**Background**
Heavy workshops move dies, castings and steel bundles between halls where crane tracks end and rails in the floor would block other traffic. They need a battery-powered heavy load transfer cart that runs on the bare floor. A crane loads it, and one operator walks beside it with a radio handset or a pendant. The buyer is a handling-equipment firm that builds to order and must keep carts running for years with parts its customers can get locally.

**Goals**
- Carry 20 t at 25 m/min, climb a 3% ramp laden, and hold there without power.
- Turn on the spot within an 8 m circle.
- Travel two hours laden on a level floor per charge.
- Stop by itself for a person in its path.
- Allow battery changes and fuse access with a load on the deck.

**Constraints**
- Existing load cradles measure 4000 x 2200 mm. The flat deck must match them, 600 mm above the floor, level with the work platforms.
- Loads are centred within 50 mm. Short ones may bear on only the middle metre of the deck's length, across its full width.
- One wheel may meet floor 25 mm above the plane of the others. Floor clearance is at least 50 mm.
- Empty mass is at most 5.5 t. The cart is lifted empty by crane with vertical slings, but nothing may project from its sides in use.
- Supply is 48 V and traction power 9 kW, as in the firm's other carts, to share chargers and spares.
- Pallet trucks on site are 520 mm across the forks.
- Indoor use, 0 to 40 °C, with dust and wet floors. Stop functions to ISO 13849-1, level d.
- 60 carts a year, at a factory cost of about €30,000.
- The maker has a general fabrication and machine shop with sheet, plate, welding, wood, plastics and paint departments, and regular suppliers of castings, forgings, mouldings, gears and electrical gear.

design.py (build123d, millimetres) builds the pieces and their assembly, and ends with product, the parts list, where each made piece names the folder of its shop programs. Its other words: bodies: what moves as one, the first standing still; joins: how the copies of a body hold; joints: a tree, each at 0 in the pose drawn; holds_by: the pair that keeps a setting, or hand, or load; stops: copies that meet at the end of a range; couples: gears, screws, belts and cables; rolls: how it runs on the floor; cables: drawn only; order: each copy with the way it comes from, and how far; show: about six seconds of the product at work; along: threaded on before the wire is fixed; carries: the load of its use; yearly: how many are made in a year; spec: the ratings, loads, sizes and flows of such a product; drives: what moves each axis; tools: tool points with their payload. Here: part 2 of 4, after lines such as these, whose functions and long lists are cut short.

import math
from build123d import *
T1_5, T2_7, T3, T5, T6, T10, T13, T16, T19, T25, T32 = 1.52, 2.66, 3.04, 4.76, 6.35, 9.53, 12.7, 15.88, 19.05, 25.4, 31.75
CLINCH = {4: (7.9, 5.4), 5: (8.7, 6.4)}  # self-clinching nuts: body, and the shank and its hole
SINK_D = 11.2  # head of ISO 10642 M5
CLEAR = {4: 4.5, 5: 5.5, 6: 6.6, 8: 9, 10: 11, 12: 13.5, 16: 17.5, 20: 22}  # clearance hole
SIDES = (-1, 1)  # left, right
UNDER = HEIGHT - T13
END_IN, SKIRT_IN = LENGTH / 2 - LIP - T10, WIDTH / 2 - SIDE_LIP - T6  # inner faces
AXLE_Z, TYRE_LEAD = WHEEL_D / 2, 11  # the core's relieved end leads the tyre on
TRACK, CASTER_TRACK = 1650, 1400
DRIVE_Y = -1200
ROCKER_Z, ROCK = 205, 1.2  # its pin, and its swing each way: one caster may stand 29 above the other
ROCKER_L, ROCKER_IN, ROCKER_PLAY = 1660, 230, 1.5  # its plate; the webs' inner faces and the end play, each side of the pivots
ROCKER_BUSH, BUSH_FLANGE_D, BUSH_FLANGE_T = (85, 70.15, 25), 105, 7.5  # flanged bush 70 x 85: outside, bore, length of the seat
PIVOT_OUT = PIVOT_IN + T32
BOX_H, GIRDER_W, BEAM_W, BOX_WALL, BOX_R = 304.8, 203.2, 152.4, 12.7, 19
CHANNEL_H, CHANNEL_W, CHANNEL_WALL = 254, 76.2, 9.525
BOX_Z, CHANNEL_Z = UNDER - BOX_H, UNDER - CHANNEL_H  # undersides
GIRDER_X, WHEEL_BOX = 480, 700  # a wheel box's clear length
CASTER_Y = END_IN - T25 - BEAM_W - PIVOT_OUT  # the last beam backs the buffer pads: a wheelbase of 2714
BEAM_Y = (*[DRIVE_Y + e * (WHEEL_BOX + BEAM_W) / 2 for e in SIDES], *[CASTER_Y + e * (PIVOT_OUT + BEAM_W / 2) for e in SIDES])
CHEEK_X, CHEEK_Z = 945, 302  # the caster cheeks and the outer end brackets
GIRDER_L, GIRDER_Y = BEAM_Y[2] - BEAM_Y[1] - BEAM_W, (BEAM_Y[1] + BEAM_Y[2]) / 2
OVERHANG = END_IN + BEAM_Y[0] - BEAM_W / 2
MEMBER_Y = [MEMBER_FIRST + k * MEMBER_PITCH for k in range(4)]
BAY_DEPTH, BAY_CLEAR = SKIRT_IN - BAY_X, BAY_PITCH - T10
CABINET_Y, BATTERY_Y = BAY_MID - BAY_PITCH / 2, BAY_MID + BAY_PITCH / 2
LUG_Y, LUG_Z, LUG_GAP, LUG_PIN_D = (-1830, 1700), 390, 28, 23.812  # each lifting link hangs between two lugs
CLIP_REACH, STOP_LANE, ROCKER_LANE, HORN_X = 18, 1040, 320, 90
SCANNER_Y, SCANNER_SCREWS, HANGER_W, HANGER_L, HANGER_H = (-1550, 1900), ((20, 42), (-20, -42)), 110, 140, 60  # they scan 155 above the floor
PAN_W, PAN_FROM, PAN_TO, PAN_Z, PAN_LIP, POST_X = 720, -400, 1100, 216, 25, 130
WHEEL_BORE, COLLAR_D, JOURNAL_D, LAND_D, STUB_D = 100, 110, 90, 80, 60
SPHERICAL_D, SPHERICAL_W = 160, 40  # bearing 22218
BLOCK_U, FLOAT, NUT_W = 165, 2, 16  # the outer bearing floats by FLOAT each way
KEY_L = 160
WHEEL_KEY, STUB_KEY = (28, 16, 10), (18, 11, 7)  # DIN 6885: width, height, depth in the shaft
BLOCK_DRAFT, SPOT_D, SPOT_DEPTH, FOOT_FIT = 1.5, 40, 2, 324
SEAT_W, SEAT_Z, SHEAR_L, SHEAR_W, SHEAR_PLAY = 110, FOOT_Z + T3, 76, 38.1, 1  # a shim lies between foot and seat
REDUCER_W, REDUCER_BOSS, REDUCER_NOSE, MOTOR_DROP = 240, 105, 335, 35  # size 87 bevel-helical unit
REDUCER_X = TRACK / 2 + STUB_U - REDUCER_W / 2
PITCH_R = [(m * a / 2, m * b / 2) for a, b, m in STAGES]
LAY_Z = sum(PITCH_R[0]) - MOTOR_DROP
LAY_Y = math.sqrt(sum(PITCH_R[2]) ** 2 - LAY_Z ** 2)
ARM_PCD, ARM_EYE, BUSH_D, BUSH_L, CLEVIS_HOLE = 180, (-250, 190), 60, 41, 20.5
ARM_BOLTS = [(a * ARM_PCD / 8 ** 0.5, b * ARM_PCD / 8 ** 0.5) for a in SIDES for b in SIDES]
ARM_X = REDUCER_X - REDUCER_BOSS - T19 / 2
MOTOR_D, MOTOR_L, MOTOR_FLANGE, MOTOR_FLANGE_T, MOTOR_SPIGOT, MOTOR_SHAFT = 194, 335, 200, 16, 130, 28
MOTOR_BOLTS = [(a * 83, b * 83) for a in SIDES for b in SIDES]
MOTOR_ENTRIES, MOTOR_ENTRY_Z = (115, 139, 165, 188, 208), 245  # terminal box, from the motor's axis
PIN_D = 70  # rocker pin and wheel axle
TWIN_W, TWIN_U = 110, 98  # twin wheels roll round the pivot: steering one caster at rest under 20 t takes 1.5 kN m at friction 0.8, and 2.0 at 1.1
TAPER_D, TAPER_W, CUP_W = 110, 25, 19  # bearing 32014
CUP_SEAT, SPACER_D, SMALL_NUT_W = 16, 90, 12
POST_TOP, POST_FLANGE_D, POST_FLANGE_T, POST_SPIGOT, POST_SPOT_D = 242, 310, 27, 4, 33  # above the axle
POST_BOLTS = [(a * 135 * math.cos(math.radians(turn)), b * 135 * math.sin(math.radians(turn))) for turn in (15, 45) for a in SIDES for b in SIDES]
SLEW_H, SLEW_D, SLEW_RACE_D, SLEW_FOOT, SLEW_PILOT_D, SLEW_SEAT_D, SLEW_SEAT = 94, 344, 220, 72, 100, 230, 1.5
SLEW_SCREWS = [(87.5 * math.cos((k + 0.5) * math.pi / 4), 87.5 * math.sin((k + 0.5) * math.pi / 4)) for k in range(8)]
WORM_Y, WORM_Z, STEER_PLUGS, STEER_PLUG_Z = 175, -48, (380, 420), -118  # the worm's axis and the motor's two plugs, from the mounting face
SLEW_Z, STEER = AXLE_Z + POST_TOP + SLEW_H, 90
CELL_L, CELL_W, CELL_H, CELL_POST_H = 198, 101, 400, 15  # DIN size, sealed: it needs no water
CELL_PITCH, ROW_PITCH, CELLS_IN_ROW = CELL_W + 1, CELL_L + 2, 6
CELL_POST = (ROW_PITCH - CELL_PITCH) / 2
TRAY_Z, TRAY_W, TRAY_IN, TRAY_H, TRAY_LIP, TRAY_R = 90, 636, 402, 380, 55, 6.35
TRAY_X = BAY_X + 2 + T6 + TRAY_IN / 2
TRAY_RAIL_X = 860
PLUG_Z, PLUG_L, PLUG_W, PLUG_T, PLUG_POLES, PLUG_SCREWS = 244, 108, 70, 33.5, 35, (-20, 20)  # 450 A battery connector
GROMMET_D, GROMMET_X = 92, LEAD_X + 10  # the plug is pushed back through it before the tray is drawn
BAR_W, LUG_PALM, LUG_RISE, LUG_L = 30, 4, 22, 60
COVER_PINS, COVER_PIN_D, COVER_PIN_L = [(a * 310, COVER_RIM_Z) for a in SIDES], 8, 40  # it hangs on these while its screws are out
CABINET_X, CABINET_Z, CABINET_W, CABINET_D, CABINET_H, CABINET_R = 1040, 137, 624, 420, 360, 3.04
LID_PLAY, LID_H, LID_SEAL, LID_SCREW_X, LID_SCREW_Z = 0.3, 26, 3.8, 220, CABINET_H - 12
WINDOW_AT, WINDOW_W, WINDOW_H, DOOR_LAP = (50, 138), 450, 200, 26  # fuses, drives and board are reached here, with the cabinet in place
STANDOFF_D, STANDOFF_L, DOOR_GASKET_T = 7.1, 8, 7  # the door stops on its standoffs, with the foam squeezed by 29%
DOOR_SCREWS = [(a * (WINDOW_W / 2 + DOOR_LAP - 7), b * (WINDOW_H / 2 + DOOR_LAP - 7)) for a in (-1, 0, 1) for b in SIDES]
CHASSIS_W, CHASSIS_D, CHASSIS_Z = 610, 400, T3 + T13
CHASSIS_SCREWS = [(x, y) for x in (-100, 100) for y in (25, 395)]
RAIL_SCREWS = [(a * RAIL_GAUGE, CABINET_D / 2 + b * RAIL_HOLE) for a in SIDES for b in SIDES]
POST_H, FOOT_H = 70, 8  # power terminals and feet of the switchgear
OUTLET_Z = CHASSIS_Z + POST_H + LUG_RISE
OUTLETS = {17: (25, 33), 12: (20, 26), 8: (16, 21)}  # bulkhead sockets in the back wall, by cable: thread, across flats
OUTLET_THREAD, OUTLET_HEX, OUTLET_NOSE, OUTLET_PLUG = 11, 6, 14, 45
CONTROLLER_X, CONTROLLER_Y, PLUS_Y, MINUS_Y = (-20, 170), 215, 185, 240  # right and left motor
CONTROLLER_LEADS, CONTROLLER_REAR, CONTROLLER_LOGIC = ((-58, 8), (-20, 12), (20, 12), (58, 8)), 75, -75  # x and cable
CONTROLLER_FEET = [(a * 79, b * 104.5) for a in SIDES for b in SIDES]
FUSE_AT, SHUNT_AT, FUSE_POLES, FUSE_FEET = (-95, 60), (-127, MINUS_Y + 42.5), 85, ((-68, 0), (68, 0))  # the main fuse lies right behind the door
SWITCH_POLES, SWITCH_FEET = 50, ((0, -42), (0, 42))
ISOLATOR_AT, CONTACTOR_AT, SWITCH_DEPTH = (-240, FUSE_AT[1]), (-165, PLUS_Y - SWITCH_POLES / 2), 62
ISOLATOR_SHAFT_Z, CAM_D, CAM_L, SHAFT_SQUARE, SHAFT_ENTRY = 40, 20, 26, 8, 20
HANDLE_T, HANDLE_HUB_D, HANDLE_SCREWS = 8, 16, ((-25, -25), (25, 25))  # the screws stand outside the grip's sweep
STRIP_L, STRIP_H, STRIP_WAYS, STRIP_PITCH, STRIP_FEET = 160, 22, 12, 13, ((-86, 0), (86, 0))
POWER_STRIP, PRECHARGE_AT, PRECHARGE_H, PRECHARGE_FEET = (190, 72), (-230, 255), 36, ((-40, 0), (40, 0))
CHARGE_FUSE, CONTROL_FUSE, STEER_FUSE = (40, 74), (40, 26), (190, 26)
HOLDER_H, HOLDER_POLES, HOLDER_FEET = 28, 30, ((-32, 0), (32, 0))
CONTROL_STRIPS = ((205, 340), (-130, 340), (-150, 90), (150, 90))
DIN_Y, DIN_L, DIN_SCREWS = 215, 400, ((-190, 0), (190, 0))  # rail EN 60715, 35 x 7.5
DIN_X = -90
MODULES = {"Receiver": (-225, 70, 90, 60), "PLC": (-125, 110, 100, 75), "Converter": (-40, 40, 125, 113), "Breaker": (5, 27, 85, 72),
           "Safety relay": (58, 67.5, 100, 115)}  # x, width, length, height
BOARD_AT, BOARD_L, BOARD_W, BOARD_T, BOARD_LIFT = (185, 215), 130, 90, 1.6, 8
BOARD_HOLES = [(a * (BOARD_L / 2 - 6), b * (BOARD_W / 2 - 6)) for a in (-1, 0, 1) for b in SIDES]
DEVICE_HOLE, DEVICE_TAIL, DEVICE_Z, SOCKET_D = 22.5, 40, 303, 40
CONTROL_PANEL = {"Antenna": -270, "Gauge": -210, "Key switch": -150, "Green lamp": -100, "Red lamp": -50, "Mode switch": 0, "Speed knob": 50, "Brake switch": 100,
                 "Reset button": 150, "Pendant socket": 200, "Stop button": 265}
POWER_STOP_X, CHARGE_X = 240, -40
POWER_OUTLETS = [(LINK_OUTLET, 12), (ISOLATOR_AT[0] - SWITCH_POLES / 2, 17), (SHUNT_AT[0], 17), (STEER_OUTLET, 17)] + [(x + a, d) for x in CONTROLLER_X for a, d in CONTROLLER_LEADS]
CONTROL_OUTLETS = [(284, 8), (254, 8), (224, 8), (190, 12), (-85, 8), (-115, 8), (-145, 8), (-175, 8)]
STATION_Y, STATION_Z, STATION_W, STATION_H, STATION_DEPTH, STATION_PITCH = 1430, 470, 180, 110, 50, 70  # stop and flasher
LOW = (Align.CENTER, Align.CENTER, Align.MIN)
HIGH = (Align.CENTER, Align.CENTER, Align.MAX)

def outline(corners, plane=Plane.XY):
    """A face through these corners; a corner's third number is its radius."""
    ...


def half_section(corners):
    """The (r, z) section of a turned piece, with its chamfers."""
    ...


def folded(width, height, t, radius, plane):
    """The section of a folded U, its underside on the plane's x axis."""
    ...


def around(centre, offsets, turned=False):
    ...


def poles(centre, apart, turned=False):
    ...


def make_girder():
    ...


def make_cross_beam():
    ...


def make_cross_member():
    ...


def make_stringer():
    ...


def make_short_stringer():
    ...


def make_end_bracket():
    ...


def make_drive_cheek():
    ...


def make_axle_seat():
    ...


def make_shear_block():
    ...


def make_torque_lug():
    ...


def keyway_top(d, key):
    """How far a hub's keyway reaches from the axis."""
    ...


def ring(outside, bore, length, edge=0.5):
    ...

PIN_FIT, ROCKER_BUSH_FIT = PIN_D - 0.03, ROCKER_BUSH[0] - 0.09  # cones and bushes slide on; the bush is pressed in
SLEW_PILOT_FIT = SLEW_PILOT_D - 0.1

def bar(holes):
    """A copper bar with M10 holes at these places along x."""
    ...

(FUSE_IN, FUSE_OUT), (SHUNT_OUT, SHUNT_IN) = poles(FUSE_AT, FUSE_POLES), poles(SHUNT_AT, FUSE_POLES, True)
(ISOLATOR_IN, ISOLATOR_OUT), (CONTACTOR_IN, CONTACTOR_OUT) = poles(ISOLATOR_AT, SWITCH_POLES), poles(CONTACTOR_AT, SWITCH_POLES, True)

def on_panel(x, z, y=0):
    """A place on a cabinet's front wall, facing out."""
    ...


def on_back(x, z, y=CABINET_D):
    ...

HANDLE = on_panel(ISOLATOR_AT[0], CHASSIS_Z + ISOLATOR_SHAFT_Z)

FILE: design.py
HANDLE_FIXINGS = [HANDLE * Pos(x, y) for x, y in HANDLE_SCREWS]
DOOR = on_panel(*WINDOW_AT)
DOOR_FIXINGS = [DOOR * Pos(x, y) for x, y in DOOR_SCREWS]
LID_FIXINGS = [wall(s * LID_SCREW_X, LID_SCREW_Z) for wall in (on_panel, on_back) for s in SIDES]


def cabinet(panel, outlets):
    """Floor, panel and back wall in one fold. panel: (x, z, d) of its holes."""
    with BuildPart() as shell:
        extrude(folded(CABINET_D, CABINET_H, T3, CABINET_R, Plane((0, CABINET_D / 2, 0), x_dir=(0, 1, 0), z_dir=(1, 0, 0))), CABINET_W / 2, both=True)
        for x, z, d in panel:
            with Locations(on_panel(x, z)):
                Hole(d / 2, T3)
        for x, d in outlets:
            with Locations(on_back(x, OUTLET_Z)):
                Hole(OUTLETS[d][0] / 2 + 0.25, T3)
        with BuildSketch(Plane(DOOR)):
            RectangleRounded(WINDOW_W, WINDOW_H, 8)
        extrude(amount=-T3, mode=Mode.SUBTRACT)
        with Locations(*DOOR_FIXINGS):
            Hole(STANDOFF_D / 2, T3)
        with Locations(*LID_FIXINGS):
            Hole(CLINCH[5][1] / 2, T3)
        with Locations(*CHASSIS_SCREWS):
            Hole(CLEAR[6] / 2)
        with Locations(*RAIL_SCREWS):
            Hole(CLEAR[10] / 2)
    return shell.part


def make_power_cabinet():
    with BuildPart() as shell:
        add(cabinet([(POWER_STOP_X, DEVICE_Z, DEVICE_HOLE), (CHARGE_X, DEVICE_Z, SOCKET_D + 0.5)], POWER_OUTLETS))
        with Locations(HANDLE):
            Hole(HANDLE_HUB_D / 2, T3)
        with Locations(*HANDLE_FIXINGS):
            Hole(CLINCH[4][1] / 2, T3)
    return shell.part


def make_control_cabinet():
    return cabinet([(x, DEVICE_Z, DEVICE_HOLE) for x in CONTROL_PANEL.values()], CONTROL_OUTLETS)


def make_cabinet_side():
    with BuildPart() as side:
        extrude(outline([(0, 0, CABINET_R + T3), (CABINET_D, 0, CABINET_R + T3), (CABINET_D, CABINET_H), (0, CABINET_H)]), T3)
    return side.part


LID_L, LID_W = CABINET_W + 2 * (T3 + LID_PLAY + T1_5), CABINET_D + 2 * (LID_PLAY + T1_5)
LID_TOP = CABINET_H + LID_SEAL + T1_5


def shallow_pan(length, width, height, t):
    """Folded on four sides, with open corners; drawn open side up."""
    corner = 2 * (2 * t + 0.5)
    with BuildPart() as pan:
        extrude(folded(length, height, t, t, Plane.XZ), (width - corner) / 2, both=True)
        extrude(folded(width, height, t, t, Plane.YZ), (length - corner) / 2, both=True)
    return pan.part


def make_cabinet_lid():
    with BuildPart() as lid:
        add(shallow_pan(LID_L, LID_W, LID_H, T1_5))
        with Locations(*[on_panel(s * LID_SCREW_X, LID_TOP - LID_SCREW_Z) for s in SIDES]):
            Hole(CLEAR[5] / 2)
    return lid.part


GASKET_RIM, LID_GASKET, DOOR_GASKET = 12, (CABINET_W + 2 * T3, CABINET_D, 6), (WINDOW_W + 28, WINDOW_H + 28, DOOR_GASKET_T)  # the lid squeezes its foam by 37%


def gasket(length, width, t):
    with BuildPart() as foam:
        with BuildSketch():
            Rectangle(length, width)
            Rectangle(length - 2 * GASKET_RIM, width - 2 * GASKET_RIM, mode=Mode.SUBTRACT)
        extrude(amount=t)
    return foam.part


def make_lid_gasket():
    return gasket(*LID_GASKET)


def make_door_gasket():
    return gasket(*DOOR_GASKET)


def make_cabinet_door():
    with BuildPart() as door:
        with BuildSketch():
            RectangleRounded(WINDOW_W + 2 * DOOR_LAP, WINDOW_H + 2 * DOOR_LAP, 7)
        extrude(amount=T3)
        with Locations(*DOOR_SCREWS):
            Hole(CLEAR[5] / 2)
    return door.part


GEAR_FEET = [*[p for x in CONTROLLER_X for p in around((x, CONTROLLER_Y), CONTROLLER_FEET)], *around(FUSE_AT, FUSE_FEET), *around(SHUNT_AT, FUSE_FEET, True),
             *around(ISOLATOR_AT, SWITCH_FEET), *around(CONTACTOR_AT, SWITCH_FEET, True)]
CONTROL_STRIP_FEET = [p for at in CONTROL_STRIPS for p in around(at, STRIP_FEET)]
HOLDERS = {"Charge fuse": CHARGE_FUSE, "Control fuse": CONTROL_FUSE, "Steering fuse": STEER_FUSE}
POWER_TAPS = {10: RAIL_SCREWS, 6: CHASSIS_SCREWS + GEAR_FEET,
              4: around(POWER_STRIP, STRIP_FEET) + around(PRECHARGE_AT, PRECHARGE_FEET) + [p for at in HOLDERS.values() for p in around(at, HOLDER_FEET)]}
CONTROL_TAPS = {10: RAIL_SCREWS, 6: CHASSIS_SCREWS, 4: CONTROL_STRIP_FEET + around((DIN_X, DIN_Y), DIN_SCREWS) + around(BOARD_AT, BOARD_HOLES)}


def chassis(taps):
    """The mounting plate, which also spreads the heat into the cabinet's floor."""
    with BuildPart() as plate:
        with BuildSketch():
            with Locations((0, CABINET_D / 2)):
                RectangleRounded(CHASSIS_W, CHASSIS_D, 10)
        extrude(amount=T13)
        for d, spots in taps.items():
            with Locations(*spots):
                Hole(d / 2)
    return plate.part


def make_power_chassis():
    return chassis(POWER_TAPS)


def make_control_chassis():
    return chassis(CONTROL_TAPS)


def make_relay_board():
    with BuildPart() as board:
        with BuildSketch():
            Rectangle(BOARD_L, BOARD_W)
        extrude(amount=BOARD_T)
        with Locations(*BOARD_HOLES):
            Hole(4.3 / 2)
    return board.part


PAN_Y = (PAN_FROM + PAN_TO) / 2
PAN_POSTS = [(s * POST_X, y) for y in MEMBER_Y for s in SIDES]


def make_cable_pan():
    """Fitted with its lips down, so that the cables pass over round edges."""
    with BuildPart() as pan:
        add(shallow_pan(PAN_W, PAN_TO - PAN_FROM, PAN_LIP, T2_7))
        with Locations(*[(x, y - PAN_Y) for x, y in PAN_POSTS]):
            Hole(CLEAR[10] / 2)  # M8, with room for the welded frame
        with BuildSketch():
            with GridLocations(110, 300, 6, 5):
                SlotOverall(30, 8)  # cable ties, and drains
        extrude(amount=T2_7, mode=Mode.SUBTRACT)
    return pan.part


POST_D, POST_WALL, POST_L = 15.875, 3.175, CHANNEL_Z - PAN_Z


def make_pan_post():
    with BuildPart() as post:
        Cylinder(POST_D / 2, POST_L, align=LOW)
        Hole(POST_D / 2 - POST_WALL)
    return post.part


# ================================================================ bought: screws, bearings and seals
HEXAGON = {8: (13, 5.3), 10: (16, 6.4), 12: (18, 7.5), 16: (24, 10), 20: (30, 12.5)}  # across flats, head height
WASHER_T, NUT_H, WELD_NUT_H = 3, 18, 8  # M20, M20, M10
TRAY_WASHER, PAN_WASHER = (20, 10.5, 2), (16, 8.4, 1.6)


def make_hex_bolt(d, length):
    with BuildPart() as bolt:
        with BuildSketch():
            RegularPolygon(HEXAGON[d][0] / 2, 6, major_radius=False)
        extrude(amount=HEXAGON[d][1])
        Cylinder(d / 2, length, align=HIGH)
    return bolt.part


def make_cap_screw(d, length):
    with BuildPart() as screw:
        Cylinder({4: 7, 6: 10, 16: 24}[d] / 2, d, align=LOW)
        Cylinder(d / 2, length, align=HIGH)
        with BuildSketch(Plane.XY.offset(d)):
            RegularPolygon({4: 3, 6: 5, 16: 14}[d] / 2, 6, major_radius=False)
        extrude(amount=-0.55 * d, mode=Mode.SUBTRACT)
    return screw.part


def make_button_screw(d, length):
    r, high = {5: 9.5, 6: 10.5, 8: 14}[d] / 2, 0.55 * d
    with BuildPart() as screw:
        revolve(half_section([(0, -length), (d / 2, -length), (d / 2, 0), (r, 0), (r, 0.15 * high), (0.8 * r, 0.6 * high), (0.45 * r, high), (0, high)]), Axis.Z)
        with BuildSketch(Plane.XY.offset(high)):
            RegularPolygon({5: 3, 6: 4, 8: 5}[d] / 2, 6, major_radius=False)
        extrude(amount=-0.6 * high, mode=Mode.SUBTRACT)
    return screw.part


def make_nut(d, flats, height):
    with BuildPart() as nut:
        with BuildSketch():
            RegularPolygon(flats / 2, 6, major_radius=False)
            Circle(d / 2, mode=Mode.SUBTRACT)
        extrude(amount=height)
    return nut.part


def make_nylon_nut():
    with BuildPart() as nut:
        add(make_nut(20, HEXAGON[20][0], NUT_H))
        revolve(half_section([(10, NUT_H), (14, NUT_H), (12, NUT_H + 6), (10, NUT_H + 6)]), Axis.Z)
    return nut.part


def make_clinch_nut(d):
    body, shank = CLINCH[d]
    with BuildPart() as nut:
        revolve(half_section([(d / 2, -0.9), (shank / 2, -0.9), (shank / 2, 0), (body / 2, 0), (body / 2, 2), (d / 2, 2)]), Axis.Z)
    return nut.part


def make_countersunk_screw():
    """M5 x 10."""
    with BuildPart() as screw:
        revolve(half_section([(0, -10), (2.5, -10), (2.5, 2.5 - SINK_D / 2), (SINK_D / 2, 0), (0, 0)]), Axis.Z)
        with BuildSketch():
            RegularPolygon(1.5, 6, major_radius=False)
        extrude(amount=-2, mode=Mode.SUBTRACT)
    return screw.part


SMALL_NUT_D, SET_SCREW_L = 92, 10
NUT_LOCK = Plane((0, 0, SMALL_NUT_W / 2), z_dir=(1, 0, 0)).location  # along the locking screw
SET_SCREW = NUT_LOCK * Pos(0, 0, PIN_FIT / 2 + SET_SCREW_L)


def make_lock_nut(d, outside, width):
    with BuildPart() as nut:
        revolve(half_section([(d / 2, 0, 1), (outside / 2, 0, 2), (outside / 2, width, 0.5), (d / 2, width, 1)]), Axis.Z)
        with PolarLocations(outside / 2, 4, 45):
            Box(7, 8, width, align=LOW, mode=Mode.SUBTRACT)
    return nut.part


def make_adjusting_nut():
    """Sets a bearing's play, and is then locked by its screw."""
    with BuildPart() as nut:
        add(make_lock_nut(PIN_D, SMALL_NUT_D, SMALL_NUT_W))
        with Locations(NUT_LOCK):
            Cylinder(6 / 2, SMALL_NUT_D, align=LOW, mode=Mode.SUBTRACT)
    return nut.part


def make_set_screw():
    with BuildPart() as screw:
        revolve(half_section([(0, -SET_SCREW_L), (3, -SET_SCREW_L, 1), (3, 0), (0, 0)]), Axis.Z)
        with BuildSketch():
            RegularPolygon(1.5, 6, major_radius=False)
        extrude(amount=-3.5, mode=Mode.SUBTRACT)
    return screw.part


def make_key(size):
    with BuildPart() as key:
        with BuildSketch():
            SlotOverall(KEY_L, size[0])
        extrude(amount=size[1])
    return key.part


RACE_R = 72  # the sphere of a 22218's outer raceway


def make_spherical_outer():
    with BuildPart() as race:
        add(ring(SPHERICAL_D, JOURNAL_D, SPHERICAL_W, 1.5).moved(Pos(0, 0, -SPHERICAL_W / 2)))
        Sphere(RACE_R, mode=Mode.SUBTRACT)
    return race.part


def make_spherical_inner():
    """The inner ring with its two rows of rollers."""
    with BuildPart() as race:
        Sphere(RACE_R - 0.03)
        Cylinder(RACE_R, SPHERICAL_W - 5, mode=Mode.INTERSECT)
        Cylinder(RACE_R, 3, mode=Mode.SUBTRACT)
        Cylinder(COLLAR_D / 2, SPHERICAL_W)
        Hole(JOURNAL_D / 2)
        chamfer(race.edges().filter_by(GeomType.CIRCLE).filter_by(lambda e: abs(e.radius - JOURNAL_D / 2) < 0.01), 1.5)
    return race.part


def make_cup():
    """A tapered roller bearing's outer ring, its back on z = 0."""
    r = TAPER_D / 2
    with BuildPart() as race:
        revolve(half_section([(r - 10, 0), (r, 0, 1), (r, CUP_W), (r - 3, CUP_W)]), Axis.Z)
    return race.part


def make_cone():
    """Its inner ring with the rollers."""
    race_r, r = lambda z: TAPER_D / 2 - 10.03 + 7 * z / CUP_W, PIN_D / 2
    with BuildPart() as race:
        revolve(half_section([(r, 0, 0.5), (r + 6, 0), (r + 6, 2), (race_r(2), 2), (race_r(CUP_W - 0.5), CUP_W - 0.5), (r + 10, CUP_W + 1), (r + 10, TAPER_W), (r, TAPER_W, 1)]), Axis.Z)
    return race.part


def make_rocker_bush():
    """Its flange stands on z = 0."""
    (outside, bore, length), flange = ROCKER_BUSH, BUSH_FLANGE_D / 2
    with BuildPart() as bush:
        revolve(half_section([(bore / 2, -length, 1), (outside / 2, -length, 1), (outside / 2, 0), (flange, 0), (flange, BUSH_FLANGE_T, 0.5), (bore / 2, BUSH_FLANGE_T, 1)]), Axis.Z)
    return bush.part


def make_cover_pin():
    with BuildPart() as pin:
        Cylinder(COVER_PIN_D / 2, COVER_PIN_L, align=LOW)
        chamfer(pin.edges().filter_by(GeomType.CIRCLE), 0.8)
    return pin.part


def make_lip_seal(bore, outside, width):
    """DIN 3760, open side toward +z. Drawn free: lip and rubber shell are squeezed as it goes in."""
    a, b = bore / 2 - 0.4, outside / 2 + 0.15
    with BuildPart() as seal:
        revolve(half_section([(a + 1.5, 0), (b, 0, 0.5), (b, width, 0.5), (b - 2, width), (b - 2, 2), (a + 3.5, 2), (a + 3.5, width - 2), (a + 1, width - 2), (a, width - 4), (a, width - 5)]), Axis.Z)
    return seal.part


def make_grease_valve():
    with BuildPart() as valve:
        with BuildSketch():
            RegularPolygon(5.5, 6, major_radius=False)
        extrude(amount=5)
        revolve(half_section([(0, -6), (4, -6), (4, 7, 1), (0, 7)]), Axis.Z)
    return valve.part


def make_angle_nipple():
    """Its head points along +x."""
    with BuildPart() as nipple:
        Box(9, 9, 12, align=LOW)
        Cylinder(4, 6, align=HIGH)
        with Locations(Plane((0, 0, 8), z_dir=(1, 0, 0)).location):
            Cylinder(2.4, 10, align=LOW)
        with Locations((10, 0, 8)):
            Sphere(3.25)
    return nipple.part


def make_rubber_bush():
    with BuildPart() as bush:
        revolve(half_section([(10.1, -BUSH_L / 2), (17, -BUSH_L / 2), (17, -17), (BUSH_D / 2, -14, 1), (BUSH_D / 2, 14, 1), (17, 17), (17, BUSH_L / 2), (10.1, BUSH_L / 2)]), Axis.Z)
    return bush.part


# ================================================================ bought: reducer (about its hollow shaft, y toward the motor) and brake motor (z from the flange to the tail)
HOLLOW_D, SHAFT_D, INPUT_D, INPUT_COLLAR, MESH = 85, 40, 45, 52, 0.3
CASE_IN, CASE_FRONT, CASE_WEB = 80, 288, (224, 243)
ARM_THREAD, FLANGE_THREAD = 23, 22


def make_reducer_case():
    forward = lambda z, y: Plane((0, y, z), x_dir=(1, 0, 0), z_dir=(0, 1, 0))
    with BuildPart() as case:
        extrude(outline([(-132, -132, 70), (300, -132, 10), (300, 122, 15), (225, 145, 40), (-132, 145, 70)], Plane.YZ), REDUCER_BOSS - 9, both=True)
        with BuildSketch(Plane.YZ):
            Circle(ARM_PCD / 2 + 20)
        extrude(amount=REDUCER_BOSS, both=True)
        with BuildSketch(Plane.YZ):
            with Locations((LAY_Y + 28, LAY_Z + 9)):
                Circle(44)
        extrude(amount=REDUCER_BOSS - 4, both=True)
        with BuildSketch(forward(-MOTOR_DROP, REDUCER_NOSE)):
            RectangleRounded(MOTOR_FLANGE, MOTOR_FLANGE, 16)
        extrude(amount=-40)
        with Locations((0, 40, 145)):
            with GridLocations(150, 170, 2, 2):
                Box(42, 50, 16, align=LOW)  # feet, upward and unused
            Cylinder(11, 28, align=LOW)  # breather
        extrude(outline([(-121, -121, 60), (CASE_FRONT, -121), (CASE_FRONT, 112), (222, 134), (-121, 134, 60)], Plane.YZ), CASE_IN, both=True, mode=Mode.SUBTRACT)
        with Locations((0, sum(CASE_WEB) / 2, LAY_Z + 20)):
            Box(2 * CASE_IN, CASE_WEB[1] - CASE_WEB[0], 140)
        with BuildSketch(Plane.YZ):
            Circle(HOLLOW_D / 2 + 0.04)
        extrude(amount=REDUCER_BOSS, both=True, mode=Mode.SUBTRACT)
        with BuildSketch(Plane.YZ):
            with Locations((LAY_Y, LAY_Z)):
                Circle(SHAFT_D / 2 + 0.04)
        extrude(amount=CASE_IN + 12, both=True, mode=Mode.SUBTRACT)
        with Locations(forward(LAY_Z, CASE_WEB[0]).location):
            Cylinder(SHAFT_D / 2 + 0.04, CASE_FRONT + 8 - CASE_WEB[0], align=LOW, mode=Mode.SUBTRACT)
        with Locations(forward(-MOTOR_DROP, REDUCER_NOSE).location):
            Cylinder(INPUT_D / 2 + 0.04, REDUCER_NOSE - CASE_FRONT, align=HIGH, mode=Mode.SUBTRACT)
            Cylinder(MOTOR_SPIGOT / 2 + 0.02, 5, align=HIGH, mode=Mode.SUBTRACT)
            Cylinder(INPUT_COLLAR / 2 + 0.5, 16, align=HIGH, mode=Mode.SUBTRACT)
            with Locations(*MOTOR_BOLTS):
                Cylinder(12 / 2, FLANGE_THREAD, align=HIGH, mode=Mode.SUBTRACT)
        with Locations(*[Plane((s * REDUCER_BOSS, y, z), z_dir=(s, 0, 0)).location for s in SIDES for y, z in ARM_BOLTS]):
            Cylinder(16 / 2, ARM_THREAD, align=HIGH, mode=Mode.SUBTRACT)
    return case.part


def stepped(steps):
    """A shaft's section from its (radius, from, to) steps."""
    return half_section([(0, steps[0][1]), *[p for r, a, b in steps for p in ((r, a), (r, b))], (0, steps[-1][2])])


def make_reducer_output():
    """The hollow shaft, 60 H7 with a keyway, and the last wheel."""
    with BuildPart() as shaft:
        revolve(stepped([(HOLLOW_D / 2, -REDUCER_W / 2, -CASE_IN + 0.2), (48, -CASE_IN + 0.2, -72), (PITCH_R[2][1], -72, -17), (48, -17, CASE_IN - 0.2), (HOLLOW_D / 2, CASE_IN - 0.2, REDUCER_W / 2)]), Axis.Z)
        Hole(STUB_D / 2)
        Box(keyway_top(STUB_D, STUB_KEY), STUB_KEY[0], REDUCER_W, align=(Align.MIN, Align.CENTER, Align.CENTER), mode=Mode.SUBTRACT)
    return shaft.part


def make_reducer_lay_shaft():
    """The last pinion and the bevel wheel."""
    (small, large), pinion, r, end = PITCH_R[1], PITCH_R[2][0] - MESH, SHAFT_D / 2, CASE_IN + 11.8
    with BuildPart() as shaft:
        revolve(half_section([(0, -end), (r, -end), (r, -75), (pinion, -75), (pinion, -14), (r, -14), (r, 24), (0.7 * large - 4, 24), (0.7 * large, 0.7 * small), (large, small), (large - 5, 44),
                              (r, 44), (r, end), (0, end)]), Axis.Z)
    return shaft.part


def make_reducer_bevel_shaft():
    """The bevel pinion and the first wheel; z is the reducer's y."""
    (small, large), wheel, r, end = PITCH_R[1], PITCH_R[0][1], SHAFT_D / 2, CASE_FRONT + 7.8
    with BuildPart() as shaft:
        revolve(half_section([(0, LAY_Y + 0.7 * large), (0.7 * small - MESH, LAY_Y + 0.7 * large), (small - MESH, LAY_Y + large), (r, CASE_WEB[0] - 0.2), (r, 247), (wheel, 247), (wheel, 271),
                              (r, 271), (r, end), (0, end)]), Axis.Z)
    return shaft.part


def make_reducer_input():
    """The first pinion, on a sleeve that takes the motor's shaft; z = 0 at the flange."""
    with BuildPart() as shaft:
        wall = CASE_FRONT - REDUCER_NOSE - 0.1
        revolve(stepped([(PITCH_R[0][0] - MESH, -90, -62), (INPUT_COLLAR / 2, -62, wall), (INPUT_D / 2, wall, -15.9), (INPUT_COLLAR / 2, -15.9, -6)]), Axis.Z)
        Cylinder(MOTOR_SHAFT / 2, 57, align=HIGH, mode=Mode.SUBTRACT)
        Box(17.3, 8, 57, align=(Align.MIN, Align.CENTER, Align.MAX), mode=Mode.SUBTRACT)
    return shaft.part


MOTOR_BEARING, MOTOR_BEARING_Z = (72, 30.04, 19), (3, MOTOR_L - 22)  # 6306
BRAKE_GAP, BRAKE_DISC, BRAKE_PLATE, BRAKE_COIL, BRAKE_PCD = 0.3, 11, 10, 42, 170
DISC_Z = MOTOR_L + BRAKE_GAP
PLATE_Z = DISC_Z + BRAKE_DISC + BRAKE_GAP
COIL_Z = PLATE_Z + BRAKE_PLATE
FAN_Z, COWL_END = COIL_Z + BRAKE_COIL + 27, 470
LEVER_PIVOT, LEVER_L, LEVER_SWING = Pos(-82, 0, COIL_Z + 14), 180, 12


def make_motor_stator():
    """Flange, yoke, four field poles, brush holders, end shields and terminal box."""
    r = MOTOR_D / 2
    with BuildPart() as stator:
        with BuildSketch():
            RectangleRounded(MOTOR_FLANGE, MOTOR_FLANGE, 16)
        extrude(amount=MOTOR_FLANGE_T)
        with Locations(*MOTOR_BOLTS):
            Hole(CLEAR[12] / 2)
        revolve(stepped([(MOTOR_SPIGOT / 2, -4, 0), (r, 0, 235), (r + 2, 235, 300), (r, 300, MOTOR_L)]), Axis.Z)
        with Locations((155, 0, 90)):
            Box(134, 72, MOTOR_ENTRY_Z - 110, align=LOW)
        with Locations(*[(x, 0, MOTOR_ENTRY_Z - 20) for x in MOTOR_ENTRIES]):
            Cylinder(9, 20, align=LOW)
        with Locations((0, 0, 28)):
            Cylinder(r - 12, MOTOR_L - 56, align=LOW, mode=Mode.SUBTRACT)
        with PolarLocations(r - 22, 4, 45):
            with Locations((0, 0, 140)):
                Box(24, 56, 170)
        with PolarLocations(r - 32, 4):
            with Locations((0, 0, 270)):
                Box(44, 18, 36)
        with Locations(*[(0, 0, z) for z in MOTOR_BEARING_Z]):
            Cylinder(MOTOR_BEARING[0] / 2, MOTOR_BEARING[2], align=LOW, mode=Mode.SUBTRACT)
        Hole(19)
    return stator.part


def make_motor_rotor():
    """Shaft 28 with its key, armature and commutator."""
    front, rear = MOTOR_BEARING_Z[0] + MOTOR_BEARING[2], MOTOR_BEARING_Z[1]
    with BuildPart() as rotor:
        revolve(stepped([(MOTOR_SHAFT / 2, -55, -4), (15, -4, front), (18, front, 38), (52, 38, 60), (62, 60, 220), (52, 220, 242), (42.5, 242, 296), (18, 296, rear), (15, rear, MOTOR_L),
                         (12.5, MOTOR_L, COWL_END - 12)]), Axis.Z)
        with Locations((0, 0, -30)):
            Box(17, 8, 44, align=(Align.MIN, Align.CENTER, Align.CENTER))
    return rotor.part


def hub_teeth(play):
    with BuildSketch() as teeth:
        Circle(24 + play)
        with PolarLocations(24, 12):
            Rectangle(7 + 2 * play, 6 + 2 * play)
    return teeth.sketch


def make_brake_hub():
    with BuildPart() as hub:
        extrude(hub_teeth(0), 20)
        Hole(12.5)
    return hub.part


def make_brake_disc():
    with BuildPart() as disc:
        Cylinder(75, BRAKE_DISC, align=LOW)
        extrude(hub_teeth(0.02), BRAKE_DISC, mode=Mode.SUBTRACT)
    return disc.part


def make_brake_plate():
    with BuildPart() as plate:
        Cylinder(90, BRAKE_PLATE, align=LOW)
        Hole(32)
        with PolarLocations(BRAKE_PCD / 2, 3):
            Hole(6.05)
    return plate.part


def make_brake_coil():
    """The coil housing with its springs, on three posts; drawn released."""
    with BuildPart() as coil:
        Cylinder(93, BRAKE_COIL, align=LOW)
        Hole(28)
        revolve(half_section([(44, 0), (68, 0), (68, 3), (44, 3)]), Axis.Z, mode=Mode.SUBTRACT)
        with PolarLocations(BRAKE_PCD / 2, 3):
            Cylinder(6, COIL_Z - MOTOR_L, align=HIGH)
            Cylinder(6.5, BRAKE_COIL + 5, align=LOW)
        with Locations(Pos(0, 0, -COIL_Z) * LEVER_PIVOT):
            Cylinder(8.05, 24.2, rotation=(90, 0, 0), mode=Mode.SUBTRACT)
            Box(20, 13, 20, align=(Align.MAX, Align.CENTER, Align.CENTER), mode=Mode.SUBTRACT)
    return coil.part


def make_brake_lever():
    """Pulled toward the reducer, it lifts the pressure plate and latches: a dead cart can then be towed."""
    with BuildPart() as lever:
        Cylinder(8, 24, rotation=(90, 0, 0))
        Cylinder(6, LEVER_L, rotation=(0, -90, 0), align=LOW)
        with Locations((-LEVER_L, 0, 0)):
            Sphere(14)
    return lever.part


def make_motor_fan():
    with BuildPart() as fan:
        Cylinder(80, 3, align=LOW)
        Cylinder(22, 32, align=LOW)
        with PolarLocations(52, 9):
            Box(64, 3, 30, align=LOW)
        Hole(12.5)
    return fan.part


def make_fan_cowl():
    r = MOTOR_D / 2
    with BuildPart() as cowl:
        revolve(half_section([(r, MOTOR_L - 20), (r + 1.5, MOTOR_L - 20), (r + 1.5, COWL_END, 12), (0, COWL_END), (0, COWL_END - 1.5), (r, COWL_END - 1.5, 11)]), Axis.Z)
        with BuildSketch(Plane.XY.offset(COWL_END)):
            with PolarLocations(55, 18):
                Rectangle(46, 7)
        extrude(amount=-2, mode=Mode.SUBTRACT)
        with Locations(LEVER_PIVOT):
            Box(30, 16, 26, align=(Align.MAX, Align.CENTER, Align.CENTER), mode=Mode.SUBTRACT)
    return cowl.part


# ================================================================ bought: slew drive with its servo motor (z = 0 on the mounting face, x toward the motor)
RING_TOP, RING_THREAD = -14, 30


def slew_ring_section(play):
    """With the ridge of its ball race."""
    a, b = SLEW_RACE_D / 2 - play, POST_FLANGE_D / 2 + 20 * play
    return half_section([(a, -SLEW_H), (b, -SLEW_H), (b, RING_TOP + play), (a, RING_TOP + play), (a, -34), (a - 7, -41), (a, -48)])


def make_slew_case():
    """Inner ring, housing, worm with a hexagon for steering by hand, planetary gear and motor."""
    worm = Plane((0, WORM_Y, WORM_Z), x_dir=(0, 1, 0), z_dir=(1, 0, 0))
    with BuildPart() as case:
        revolve(stepped([(SLEW_D / 2, -80, -3), (SLEW_RACE_D / 2, -3, 0), (SLEW_PILOT_FIT / 2, 0, 8)]), Axis.Z)
        for radius, start, end in ((44, -140, 150), (41, 150, 270)):
            with BuildSketch(worm.offset(start)):
                Circle(radius)
            extrude(amount=end - start)
        with BuildSketch(worm.offset(-140)):
            RegularPolygon(12, 6, major_radius=False)
        extrude(amount=-20)
        with BuildSketch(worm.offset(270)):
            RectangleRounded(80, 80, 8)
        extrude(amount=170)
        with Locations(*[(x, WORM_Y, STEER_PLUG_Z) for x in STEER_PLUGS]):
            Cylinder(14, WORM_Z - STEER_PLUG_Z, align=LOW)
        revolve(slew_ring_section(0.04), Axis.Z, mode=Mode.SUBTRACT)
        with Locations((0, 0, -SLEW_FOOT)):
            Cylinder(SLEW_RACE_D / 2, SLEW_H, align=HIGH, mode=Mode.SUBTRACT)
        Hole(40)
        with Locations(*SLEW_SCREWS):
            Hole(CLEAR[16] / 2)
    return case.part


def make_slew_ring():
    """The outer ring, which is the worm wheel."""
    with BuildPart() as slew_ring:
        revolve(slew_ring_section(0), Axis.Z)
        with Locations(*[(x, y, -SLEW_H) for x, y in POST_BOLTS]):
            Cylinder(16 / 2, RING_THREAD, align=LOW, mode=Mode.SUBTRACT)
    return slew_ring.part


# ================================================================ bought: battery, switchgear and fittings
POST_THREAD = 15


def make_cell():
    with BuildPart() as cell:
        Box(CELL_W, CELL_L, CELL_H, align=LOW)
        fillet(cell.edges().filter_by(Axis.Z), 5)
        with Locations((0, 0, CELL_H)):
            Cylinder(17, 12, align=LOW)  # safety valve
            with Locations(*poles((0, 0), 2 * CELL_POST, True)):
                Cylinder(13, CELL_POST_H, align=LOW)
                Cylinder(10 / 2, POST_THREAD, align=LOW, mode=Mode.SUBTRACT)
    return cell.part


def make_cell_link():
    with BuildPart() as link:
        add(bar((-CELL_PITCH / 2, CELL_PITCH / 2)))
        Box(CELL_PITCH - BAR_W - 6, BAR_W - 8, 12, align=LOW)
    return link.part


POST_SCREW_L = 16


def make_post_bolt():
    """M10, its head moulded over with plastic."""
    with BuildPart() as bolt:
        add(make_hex_bolt(10, POST_SCREW_L))
        Cylinder(12, 2.5, align=LOW)
    return bolt.part


def make_tray_fuse():
    with BuildPart() as fuse:
        Box(CELL_PITCH + 30, 25, T3, align=LOW)
        Box(50, 36, 30, align=LOW)
        with BuildSketch():
            with Locations(*poles((0, 0), CELL_PITCH + 3)):
                SlotOverall(16, CLEAR[10])
        extrude(amount=T3, mode=Mode.SUBTRACT)
    return fuse.part


def make_cable_lug(d):
    """A cranked M10 lug that points along +y."""
    with BuildPart() as lug:
        extrude(outline([(-12, 0), (17, 0), (30, LUG_RISE - 6), (30, LUG_RISE + 3), (14, LUG_PALM), (-12, LUG_PALM)], Plane.YZ), d / 2 + 3, both=True)
        Hole(10.5 / 2)
        with Locations(on_back(0, LUG_RISE, 26)):
            Cylinder(d / 2 + 2, LUG_L - 26, align=LOW)
    return lug.part


PLUG_NOSE = (30, 56, 22)


def make_battery_socket():
    """The tray's half of the connector, its mouth toward +x."""
    with BuildPart() as socket:
        Box(PLUG_L, PLUG_W, PLUG_T)
        fillet(socket.edges().filter_by(Axis.X), 5)
        with Locations((PLUG_L / 2, 0, 0)):
            Box(*PLUG_NOSE, align=(Align.MAX, Align.CENTER, Align.CENTER), mode=Mode.SUBTRACT)
        with Locations(*[(x, 0) for x in PLUG_SCREWS]):
            Hole(CLEAR[6] / 2)
    return socket.part


def make_battery_plug():
    with BuildPart() as plug:
        Box(PLUG_L - PLUG_NOSE[0], PLUG_W, PLUG_T - 2, align=(Align.MIN, Align.CENTER, Align.CENTER))
        fillet(plug.edges().filter_by(Axis.X), 5)
        Box(PLUG_NOSE[0], PLUG_NOSE[1] + 0.04, PLUG_NOSE[2] + 0.04, align=(Align.MAX, Align.CENTER, Align.CENTER))  # its sprung contacts grip
    return plug.part

def make_grommet():
    r = GROMMET_D / 2
    with BuildPart() as grommet:
        revolve(half_section([(r - 5, -3, 1), (r + 3, -3), (r + 3, 0), (r, 0), (r, T10), (r + 3, T10), (r + 3, T10 + 3), (r - 5, T10 + 3, 1)]), Axis.Z)
    return grommet.part


def switchgear(base, feet, body, posts, extras=()):
    """A unit on a base with screw holes. posts: M10 terminals; extras: (x, y, length, width, top) of plugs and caps."""
    with BuildPart() as unit:
        Box(*base, FOOT_H, align=LOW)
        Box(*body, POST_H - 15, align=LOW)
        fillet(unit.edges().filter_by(Axis.Z), 4)
        with Locations(*feet):
            Hole(CLEAR[6] / 2)
        with Locations(*posts):
            Cylinder(11, POST_H, align=LOW)
        with Locations(*[(x, y, POST_H) for x, y in posts]):
            Cylinder(10 / 2, POST_THREAD, align=HIGH, mode=Mode.SUBTRACT)
        for x, y, length, width, top in extras:
            with Locations((x, y)):
                Box(length, width, top, align=LOW)
    return unit.part


ARMATURE_POSTS = [(x, CONTROLLER_REAR) for x, d in CONTROLLER_LEADS if d == 12]
CONTROLLER_POSTS = [(0, PLUS_Y - CONTROLLER_Y), (0, MINUS_Y - CONTROLLER_Y), *ARMATURE_POSTS]
SMALL_PLUG, COIL_PLUG = 24, (-50, 0)


def make_controller():
    plugs = [(x, CONTROLLER_REAR, 20, SMALL_PLUG, POST_H + LUG_RISE + 9) for x, d in CONTROLLER_LEADS if d == 8]
    return switchgear((178, 229), CONTROLLER_FEET, (174, 188), CONTROLLER_POSTS, [*plugs, (0, CONTROLLER_LOGIC, 56, 18, POST_H)])


def make_fuse():
    return switchgear((152, 40), FUSE_FEET, (114, 34), poles((0, 0), FUSE_POLES), [(0, 0, 44, 22, POST_H - 3)])


def make_fuse_holder():
    with BuildPart() as holder:
        Box(74, 26, FOOT_H, align=LOW)
        Box(50, 26, HOLDER_H, align=LOW)
        with Locations(*HOLDER_FEET):
            Hole(CLEAR[4] / 2)
    return holder.part


def make_shunt():
    return switchgear((152, 30), FUSE_FEET, (114, 26), poles((0, 0), FUSE_POLES), [(0, 0, 70, 16, POST_H - 6)])


def make_contactor():
    return switchgear((86, 100), SWITCH_FEET, (82, SWITCH_DEPTH), poles((0, 0), SWITCH_POLES), [(*COIL_PLUG, 20, 20, 40)])


def make_isolator():
    with BuildPart() as isolator:
        add(switchgear((86, 100), SWITCH_FEET, (82, SWITCH_DEPTH), poles((0, 0), SWITCH_POLES)))
        with Locations(on_panel(0, ISOLATOR_SHAFT_Z, -SWITCH_DEPTH / 2)):
            Cylinder(CAM_D / 2 + 0.05, CAM_L, align=HIGH, mode=Mode.SUBTRACT)
    return isolator.part


CAM_Y = ISOLATOR_AT[1] - SWITCH_DEPTH / 2


def make_isolator_cam():
    with BuildPart() as cam:
        Cylinder(CAM_D / 2, CAM_L, align=HIGH)
        Box(SHAFT_SQUARE, SHAFT_SQUARE, SHAFT_ENTRY, align=HIGH, mode=Mode.SUBTRACT)
    return cam.part


def make_handle_plate():
    with BuildPart() as plate:
        with BuildSketch():
            RectangleRounded(64, 64, 6)
        extrude(amount=HANDLE_T)
        Hole(HANDLE_HUB_D / 2 + 0.05)
        Cylinder(HANDLE_HUB_D / 2 + 3.1, 3.05, align=LOW, mode=Mode.SUBTRACT)
        with Locations(*HANDLE_SCREWS):
            Hole(CLEAR[4] / 2)
    return plate.part


def make_isolator_handle():
    """Turns in its plate, with the square shaft that drives the switch's cam."""
    with BuildPart() as handle:
        revolve(stepped([(HANDLE_HUB_D / 2 + 3, 0.2, 3), (HANDLE_HUB_D / 2, 3, HANDLE_T + 0.05), (22, HANDLE_T + 0.05, 14)]), Axis.Z)
        with Locations((0, 0, 12)):
            Box(16, 56, 24, align=LOW)
        fillet(handle.edges().group_by(Axis.Z)[-1], 4)
        with Locations((0, 0, 1)):
            Box(SHAFT_SQUARE, SHAFT_SQUARE, CAM_Y + SHAFT_ENTRY + 1, align=HIGH)
    return handle.part


def make_precharge_unit():
    with BuildPart() as unit:
        Box(92, 50, FOOT_H, align=LOW)
        Box(66, 50, PRECHARGE_H, align=LOW)
        with Locations(*PRECHARGE_FEET):
            Hole(CLEAR[4] / 2)
    return unit.part


def way(strip, k):
    """The top of a terminal strip's kth way."""
    return strip[0] + (k - (STRIP_WAYS - 1) / 2) * STRIP_PITCH, strip[1], CHASSIS_Z + STRIP_H


def make_terminal_strip():
    with BuildPart() as strip:
        Box(STRIP_L + 24, 30, FOOT_H, align=LOW)
        Box(STRIP_L, 30, STRIP_H, align=LOW)
        with GridLocations(STRIP_PITCH, 0, STRIP_WAYS + 1, 1):
            Box(1.6, 30, STRIP_H + 5, align=LOW)
        with Locations(*STRIP_FEET):
            Hole(CLEAR[4] / 2)
    return strip.part


DIN_H = 7.5


def make_din_rail():
    half = [(13.5, 0), (13.5, DIN_H - 1), (17.5, DIN_H - 1), (17.5, DIN_H), (12.5, DIN_H), (12.5, 1)]
    with BuildPart() as rail:
        extrude(outline(half + [(-y, z) for y, z in half[::-1]], Plane.YZ), DIN_L / 2, both=True)
        with Locations(*DIN_SCREWS):
            Hole(CLEAR[4] / 2)
    return rail.part


def make_module(name):
    """A unit that clips on the rail, with a ledge of terminals at each end."""
    _, width, length, height = MODULES[name]
    half = [(0, DIN_H), (17.5, DIN_H), (17.5, DIN_H - 1), (16.9, DIN_H - 1), (17.5, 3), (length / 2, 3), (length / 2, height - 15), (length / 2 - 18, height - 15), (length / 2 - 18, height)]
    with BuildPart() as module:
        extrude(outline(half[1:] + [(-y, z) for y, z in half[:0:-1]], Plane.YZ), width / 2, both=True)
    return module.part


def terminal(name, end, x=0):
    """A point on a module's front (-1) or rear (1) ledge."""
    middle, _, length, height = MODULES[name]
    return middle + x, DIN_Y + end * (length / 2 - 8), CHASSIS_Z + height - 15


DEVICE_HEADS = {  # (r, z) outside the panel, and the grip or key on top
    "Stop button": ([(15, 0), (15, 12), (11, 12), (11, 22), (20, 22), (20, 30), (16, 36), (0, 38)], None),
    "Key switch": ([(15, 0), (15, 8), (11, 20), (0, 20)], (2.5, 22, 42)),
    "Mode switch": ([(15, 0), (15, 10), (12, 12), (0, 12)], (7, 27, 26)),
    "Brake switch": ([(15, 0), (15, 10), (12, 12), (0, 12)], (7, 36, 26)),
    "Speed knob": ([(19, 0), (19, 3), (12, 4), (11, 24), (0, 24)], None),
    "Green lamp": ([(14.5, 0), (14.5, 10), (12, 14), (0, 15)], None),
    "Red lamp": ([(14.5, 0), (14.5, 10), (12, 14), (0, 15)], None),
    "Reset button": ([(15, 0), (15, 11), (12, 11), (12, 13), (0, 13)], None),
    "Pendant socket": ([(16, 0), (16, 4), (13, 4), (13, 20), (10, 20), (10, 6), (0, 6)], None),
    "Gauge": ([(28, 0), (28, 10), (25, 12), (24, 10), (0, 10)], None),
    "Antenna": ([(22, 0), (22, 8), (16, 16), (0, 18)], None),
    "Flasher": ([(24, 0), (24, 10), (22, 10), (20, 32), (12, 40), (0, 42)], None),
    "Charging socket": ([(32, 0), (32, 5), (25, 5), (25, 34), (28, 34), (28, 42), (0, 42)], None)}
NUT_T, DEVICE_THREAD = 6, 18


def make_device(name, d=22):
    """A panel device with a threaded barrel and terminals at its tail."""
    head, grip = DEVICE_HEADS[name]
    with BuildPart() as device:
        revolve(half_section([(0, -DEVICE_TAIL), (d / 2 - 1.5, -DEVICE_TAIL), (d / 2 - 1.5, -DEVICE_THREAD), (d / 2, -DEVICE_THREAD), (d / 2, 0), *head]), Axis.Z)
        if grip:
            Box(*grip, align=LOW)
    return device.part


def make_outlet(d):
    """A bulkhead socket, with its terminals at the tail."""
    thread, flats = OUTLETS[d]
    with BuildPart() as outlet:
        with BuildSketch():
            RegularPolygon(flats / 2, 6, major_radius=False)
        extrude(amount=OUTLET_HEX)
        revolve(stepped([(thread / 2, -OUTLET_THREAD, OUTLET_HEX + OUTLET_NOSE)]), Axis.Z)
    return outlet.part


def make_outlet_plug(d):
    """Its coupling ring screws onto the socket's nose."""
    thread, flats = OUTLETS[d]
    with BuildPart() as plug:
        revolve(half_section([(thread / 2, 0), (flats / 2, 0, 1), (flats / 2, 24, 1), (d / 2 + 3, 26), (d / 2 + 2, OUTLET_PLUG), (0, OUTLET_PLUG), (0, OUTLET_NOSE + 1), (thread / 2, OUTLET_NOSE + 1)]), Axis.Z)
    return plug.part


SCANNER_PLUG = (46, 36)  # out from its middle, down from its foot


def make_scanner():
    """Hangs from its foot, looking toward -y."""
    with BuildPart() as scanner:
        Box(60, 100, FOOT_H, align=LOW)
        Box(60, 60, 55, align=LOW)
        fillet(scanner.edges().filter_by(Axis.Z), 6)
        revolve(half_section([(0, 55), (28, 55), (24, 80), (26, 80), (26, 86, 2), (0, 86)]), Axis.Z)
        with Locations(Plane((0, 0, SCANNER_PLUG[1]), z_dir=(1, 0, 0)).location):
            Cylinder(7, SCANNER_PLUG[0], align=LOW)
        with Locations(*[(-x, y) for x, y in SCANNER_SCREWS]):
            Hole(CLEAR[6] / 2)
    return scanner.part


CLIP_T, HORN_PLUG = 1.2, (58, 62)


def make_horn():
    with BuildPart() as horn:
        extrude(outline([(-12, 0), (18, 0), (18, HORN_PLUG[1]), (18 - CLIP_T, HORN_PLUG[1]), (18 - CLIP_T, CLIP_T), (-12, CLIP_T)], Plane.YZ), 11, both=True)
        Hole(CLEAR[6] / 2)
        with Locations(on_back(0, HORN_PLUG[1], 18)):
            Cylinder(46, 14, align=LOW)
            Cylinder(25, HORN_PLUG[0] - 18, align=LOW)
    return horn.part


def clip_drop(d):
    """From the beam to the middle of a cable in its clip."""
    return d / 2 + 0.2 + CLIP_T


def make_cable_clip(d):
    r = clip_drop(d) - 0.1
    with BuildPart() as clip:
        with BuildSketch(Plane.XZ):
            with Locations((CLIP_REACH, clip_drop(d))):
                Circle(r)
                Circle(r - CLIP_T, mode=Mode.SUBTRACT)
            with Locations((-7, 0)):
                Rectangle(CLIP_REACH + 7, CLIP_T, align=Align.MIN)
        extrude(amount=7, both=True)
        Hole(CLEAR[6] / 2)
    return clip.part


# ================================================================ places; lists run from left to right
def frame(origin, z, x):
    return Plane(origin, x_dir=x, z_dir=z).location


def facing(origin, z):
    return Plane(origin, z_dir=z).location


def across(x, y, t, s=1, z=0):
    """An upright plate of thickness t across the cart, its x toward side s."""
    return frame((x, y + s * t / 2, z), (0, -s, 0), (s, 0, 0))


def along(x, y, t, z=0):
    return frame((x - t / 2, y, z), (1, 0, 0), (0, 1, 0))


def on_axle(s, u, way=1):
    """On a drive axle, u outward from the wheel's middle; z points outward (1) or inward (-1), x up."""
    return frame((s * (TRACK / 2 + u), DRIVE_Y, AXLE_Z), (s * way, 0, 0), UP)


def on_motor(s, z=0):
    return frame((s * REDUCER_X, DRIVE_Y + REDUCER_NOSE + z, AXLE_Z - MOTOR_DROP), AHEAD, (-s, 0, 0))


def on_slew(s):
    """On a slew drive's mounting face; both motors point to the middle."""
    return Location((s * CASTER_TRACK / 2, CASTER_Y, SLEW_Z), (0, 0, 90 + 90 * s))


def on_post(s):
    return Pos(s * CASTER_TRACK / 2, CASTER_Y, AXLE_Z)


def on_caster(s, u, way=1):
    """On a caster's axle, u toward the right (way = 1) or left; y points up."""
    return on_post(s) * frame((way * u, 0, 0), (way, 0, 0), (0, way, 0))


def on_twin(s, t, u=0, way=1):
    """On the left (t = -1) or right wheel of a caster."""
    return Pos(t * TWIN_U, 0, 0) * on_caster(s, u, way)


def in_bay(s, x, y, z):
    """x along the cart, y inward."""
    return Location((s * x, y, z), (0, 0, 90 * s))


def placed(piece, places):
    return [place * piece for place in places]


UP, DOWN, AHEAD, BACK, RIGHT, LEFT = (0, 0, 1), (0, 0, -1), (0, 1, 0), (0, -1, 0), (1, 0, 0), (-1, 0, 0)
FLIP = Rot(180, 0, 0)
POWER, CONTROL = CABINETS = [in_bay(s, CABINET_X, CABINET_Y, CABINET_Z) for s in SIDES]
TRAYS = [in_bay(s, TRAY_X, BATTERY_Y, TRAY_Z) for s in SIDES]
STATIONS = [frame((s * (SKIRT_IN - STATION_DEPTH), STATION_Y, STATION_Z), (s, 0, 0), AHEAD) for s in SIDES]
BLOCKS = [on_axle(s, w * BLOCK_U, w) for s in SIDES for w in (-1, 1)]  # inner, outer
BEARINGS = [on_axle(s, u) for s in SIDES for u in (-BLOCK_U, BLOCK_U + FLOAT)]
SEAT_X = [s * (TRACK / 2 + w * BLOCK_U) for s in SIDES for w in (-1, 1)]
EYE_Y, ARM_Z = DRIVE_Y + ARM_EYE[0], AXLE_Z + ARM_EYE[1]
CLEVIS = BUSH_L / 2 + 0.25 + T16
TWINS = [(s, t) for s in SIDES for t in SIDES]
WEB_Y = [CASTER_Y + e * (ROCKER_IN + T25 / 2) for e in SIDES]
KEEPER = frame((0, CASTER_Y - PIVOT_OUT, ROCKER_Z), BACK, RIGHT)
LIFTS = [(s, y) for s in SIDES for y in LUG_Y]
RAILS = [frame((s * x, y - e * BAY_CLEAR / 2, z - T6), (e, 0, 0), (0, e, 0)) for s in SIDES
         for x, y, z in ((CABINET_X - CABINET_D / 2, CABINET_Y, CABINET_Z), (TRAY_RAIL_X, BATTERY_Y, TRAY_Z)) for e in (1, -1)]
SCANNERS = [frame((0, y, BOX_Z - HANGER_H), DOWN, (e, 0, 0)) for e, y in zip(SIDES, SCANNER_Y)]
*CLIPS, LEAD_CLIP = [frame((x + CLIP_REACH, BEAM_Y[k], BOX_Z), DOWN, LEFT) for x, k in ((0, 1), (-STOP_LANE, 2), (STOP_LANE, 2), (ROCKER_LANE, 2), (ROCKER_LANE, 3), (-ROCKER_LANE, 2))]
HORN = frame((HORN_X, BEAM_Y[1], BOX_Z), DOWN, LEFT)

CELL_Y = [BATTERY_Y + (k - (CELLS_IN_ROW - 1) / 2) * CELL_PITCH for k in range(CELLS_IN_ROW)]
LINK_Z, MIDDLE_POST, INNER_LUG_TURN = TRAY_Z + T5 + CELL_H + CELL_POST_H, CELL_PITCH / 2, 35


def post_x(s, row, outer):
    return s * (TRAY_X + row * (MIDDLE_POST + 2 * CELL_POST * outer))


def cell_links(s):
    """In series, out along one row, over the tray's fuse, and back along the other."""
    return [Location((post_x(s, row, k % 2 == 0), CELL_Y[k] + CELL_PITCH / 2, LINK_Z), (0, 0, 90)) for row in SIDES for k in range(CELLS_IN_ROW - 1)]


def tray_fuse(s):
    return Pos(s * TRAY_X, CELL_Y[-1], LINK_Z)


def battery_lugs(s):
    return [Location((post_x(s, row, False), CELL_Y[0], LINK_Z), (0, 0, -s * (90 - turn))) for row, turn in ((-1, INNER_LUG_TURN), (1, 0))]


def post_bolts(s):
    return [link * Pos(e * CELL_PITCH / 2, 0, T3) for link in (*cell_links(s), tray_fuse(s)) for e in SIDES] + [lug * Pos(0, 0, LUG_PALM) for lug in battery_lugs(s)]


BAR_Z = CHASSIS_Z + POST_H
MOTOR_POSTS = [p for x in CONTROLLER_X for p in around((x, CONTROLLER_Y), ARMATURE_POSTS)]
BAR_POSTS = [ISOLATOR_OUT, FUSE_IN, FUSE_OUT, CONTACTOR_IN, CONTACTOR_OUT, SHUNT_OUT, *[(x, y) for x in CONTROLLER_X for y in (PLUS_Y, MINUS_Y)]]
LUG_POSTS = [ISOLATOR_IN, SHUNT_IN]
FUSE_BAR_TURN = math.degrees(math.atan2(CONTACTOR_IN[1] - FUSE_OUT[1], CONTACTOR_IN[0] - FUSE_OUT[0]))
STOPS = [at * Pos(-STATION_PITCH / 2, 0, T3) for at in STATIONS] + [POWER * on_panel(POWER_STOP_X, DEVICE_Z), CONTROL * on_panel(CONTROL_PANEL["Stop button"], DEVICE_Z)]
FLASHERS = [at * Pos(STATION_PITCH / 2, 0, T3) for at in STATIONS]
PANEL = {name: CONTROL * on_panel(x, DEVICE_Z) for name, x in CONTROL_PANEL.items() if name != "Stop button"}
CHARGE = POWER * on_panel(CHARGE_X, DEVICE_Z)
BEHIND, INSIDE = Pos(0, 0, -T3 - NUT_T), Pos(0, 0, -T3) * FLIP
OUTLET_AT = {size: [cabinet * on_back(x, OUTLET_Z) for cabinet, row in zip(CABINETS, (POWER_OUTLETS, CONTROL_OUTLETS)) for x, d in row if d == size] for size in OUTLETS}

if __name__ == "__main__":
    assembly = Compound(children=[
        # frame
        *placed(make_girder(), [frame((s * GIRDER_X, GIRDER_Y, UNDER - BOX_H / 2), AHEAD, UP) for s in SIDES]),  # Girder
        *placed(make_cross_beam(), [frame((0, y, UNDER - BOX_H / 2), RIGHT, UP) for y in BEAM_Y]),  # Cross beam
        *placed(make_cross_member(), [frame((0, y + CHANNEL_W / 2, UNDER - CHANNEL_H / 2), RIGHT, UP) for y in MEMBER_Y]),  # Cross member
        frame((-CHANNEL_W / 2, DRIVE_Y, UNDER - CHANNEL_H / 2), AHEAD, UP) * make_stringer(),  # Stringer-1
        frame((-CHANNEL_W / 2, OVERHANG / 2 - END_IN, UNDER - CHANNEL_H / 2), AHEAD, UP) * make_short_stringer(),  # Short stringer-1
        *placed(make_end_bracket(), [along(s * x, -END_IN, T19) for s in SIDES for x in (GIRDER_X, CHEEK_X)]),  # End bracket
        *placed(make_drive_cheek(), [along(x, DRIVE_Y, T19, SEAT_Z + T32) for x in SEAT_X]),  # Drive cheek
        *placed(make_axle_seat(), [Pos(x, DRIVE_Y, SEAT_Z) for x in SEAT_X]),  # Axle seat
        *placed(make_shear_block(), [Pos(x, DRIVE_Y + e * (FOOT_FIT + SHEAR_W + SHEAR_PLAY) / 2, SEAT_Z - T19) for x in SEAT_X for e in SIDES]),  # Shear block
        *placed(make_torque_lug(), [along(s * ARM_X + e * (CLEVIS - T16 / 2), EYE_Y, T16, ARM_Z) for s in SIDES for e in SIDES]),  # Torque lug
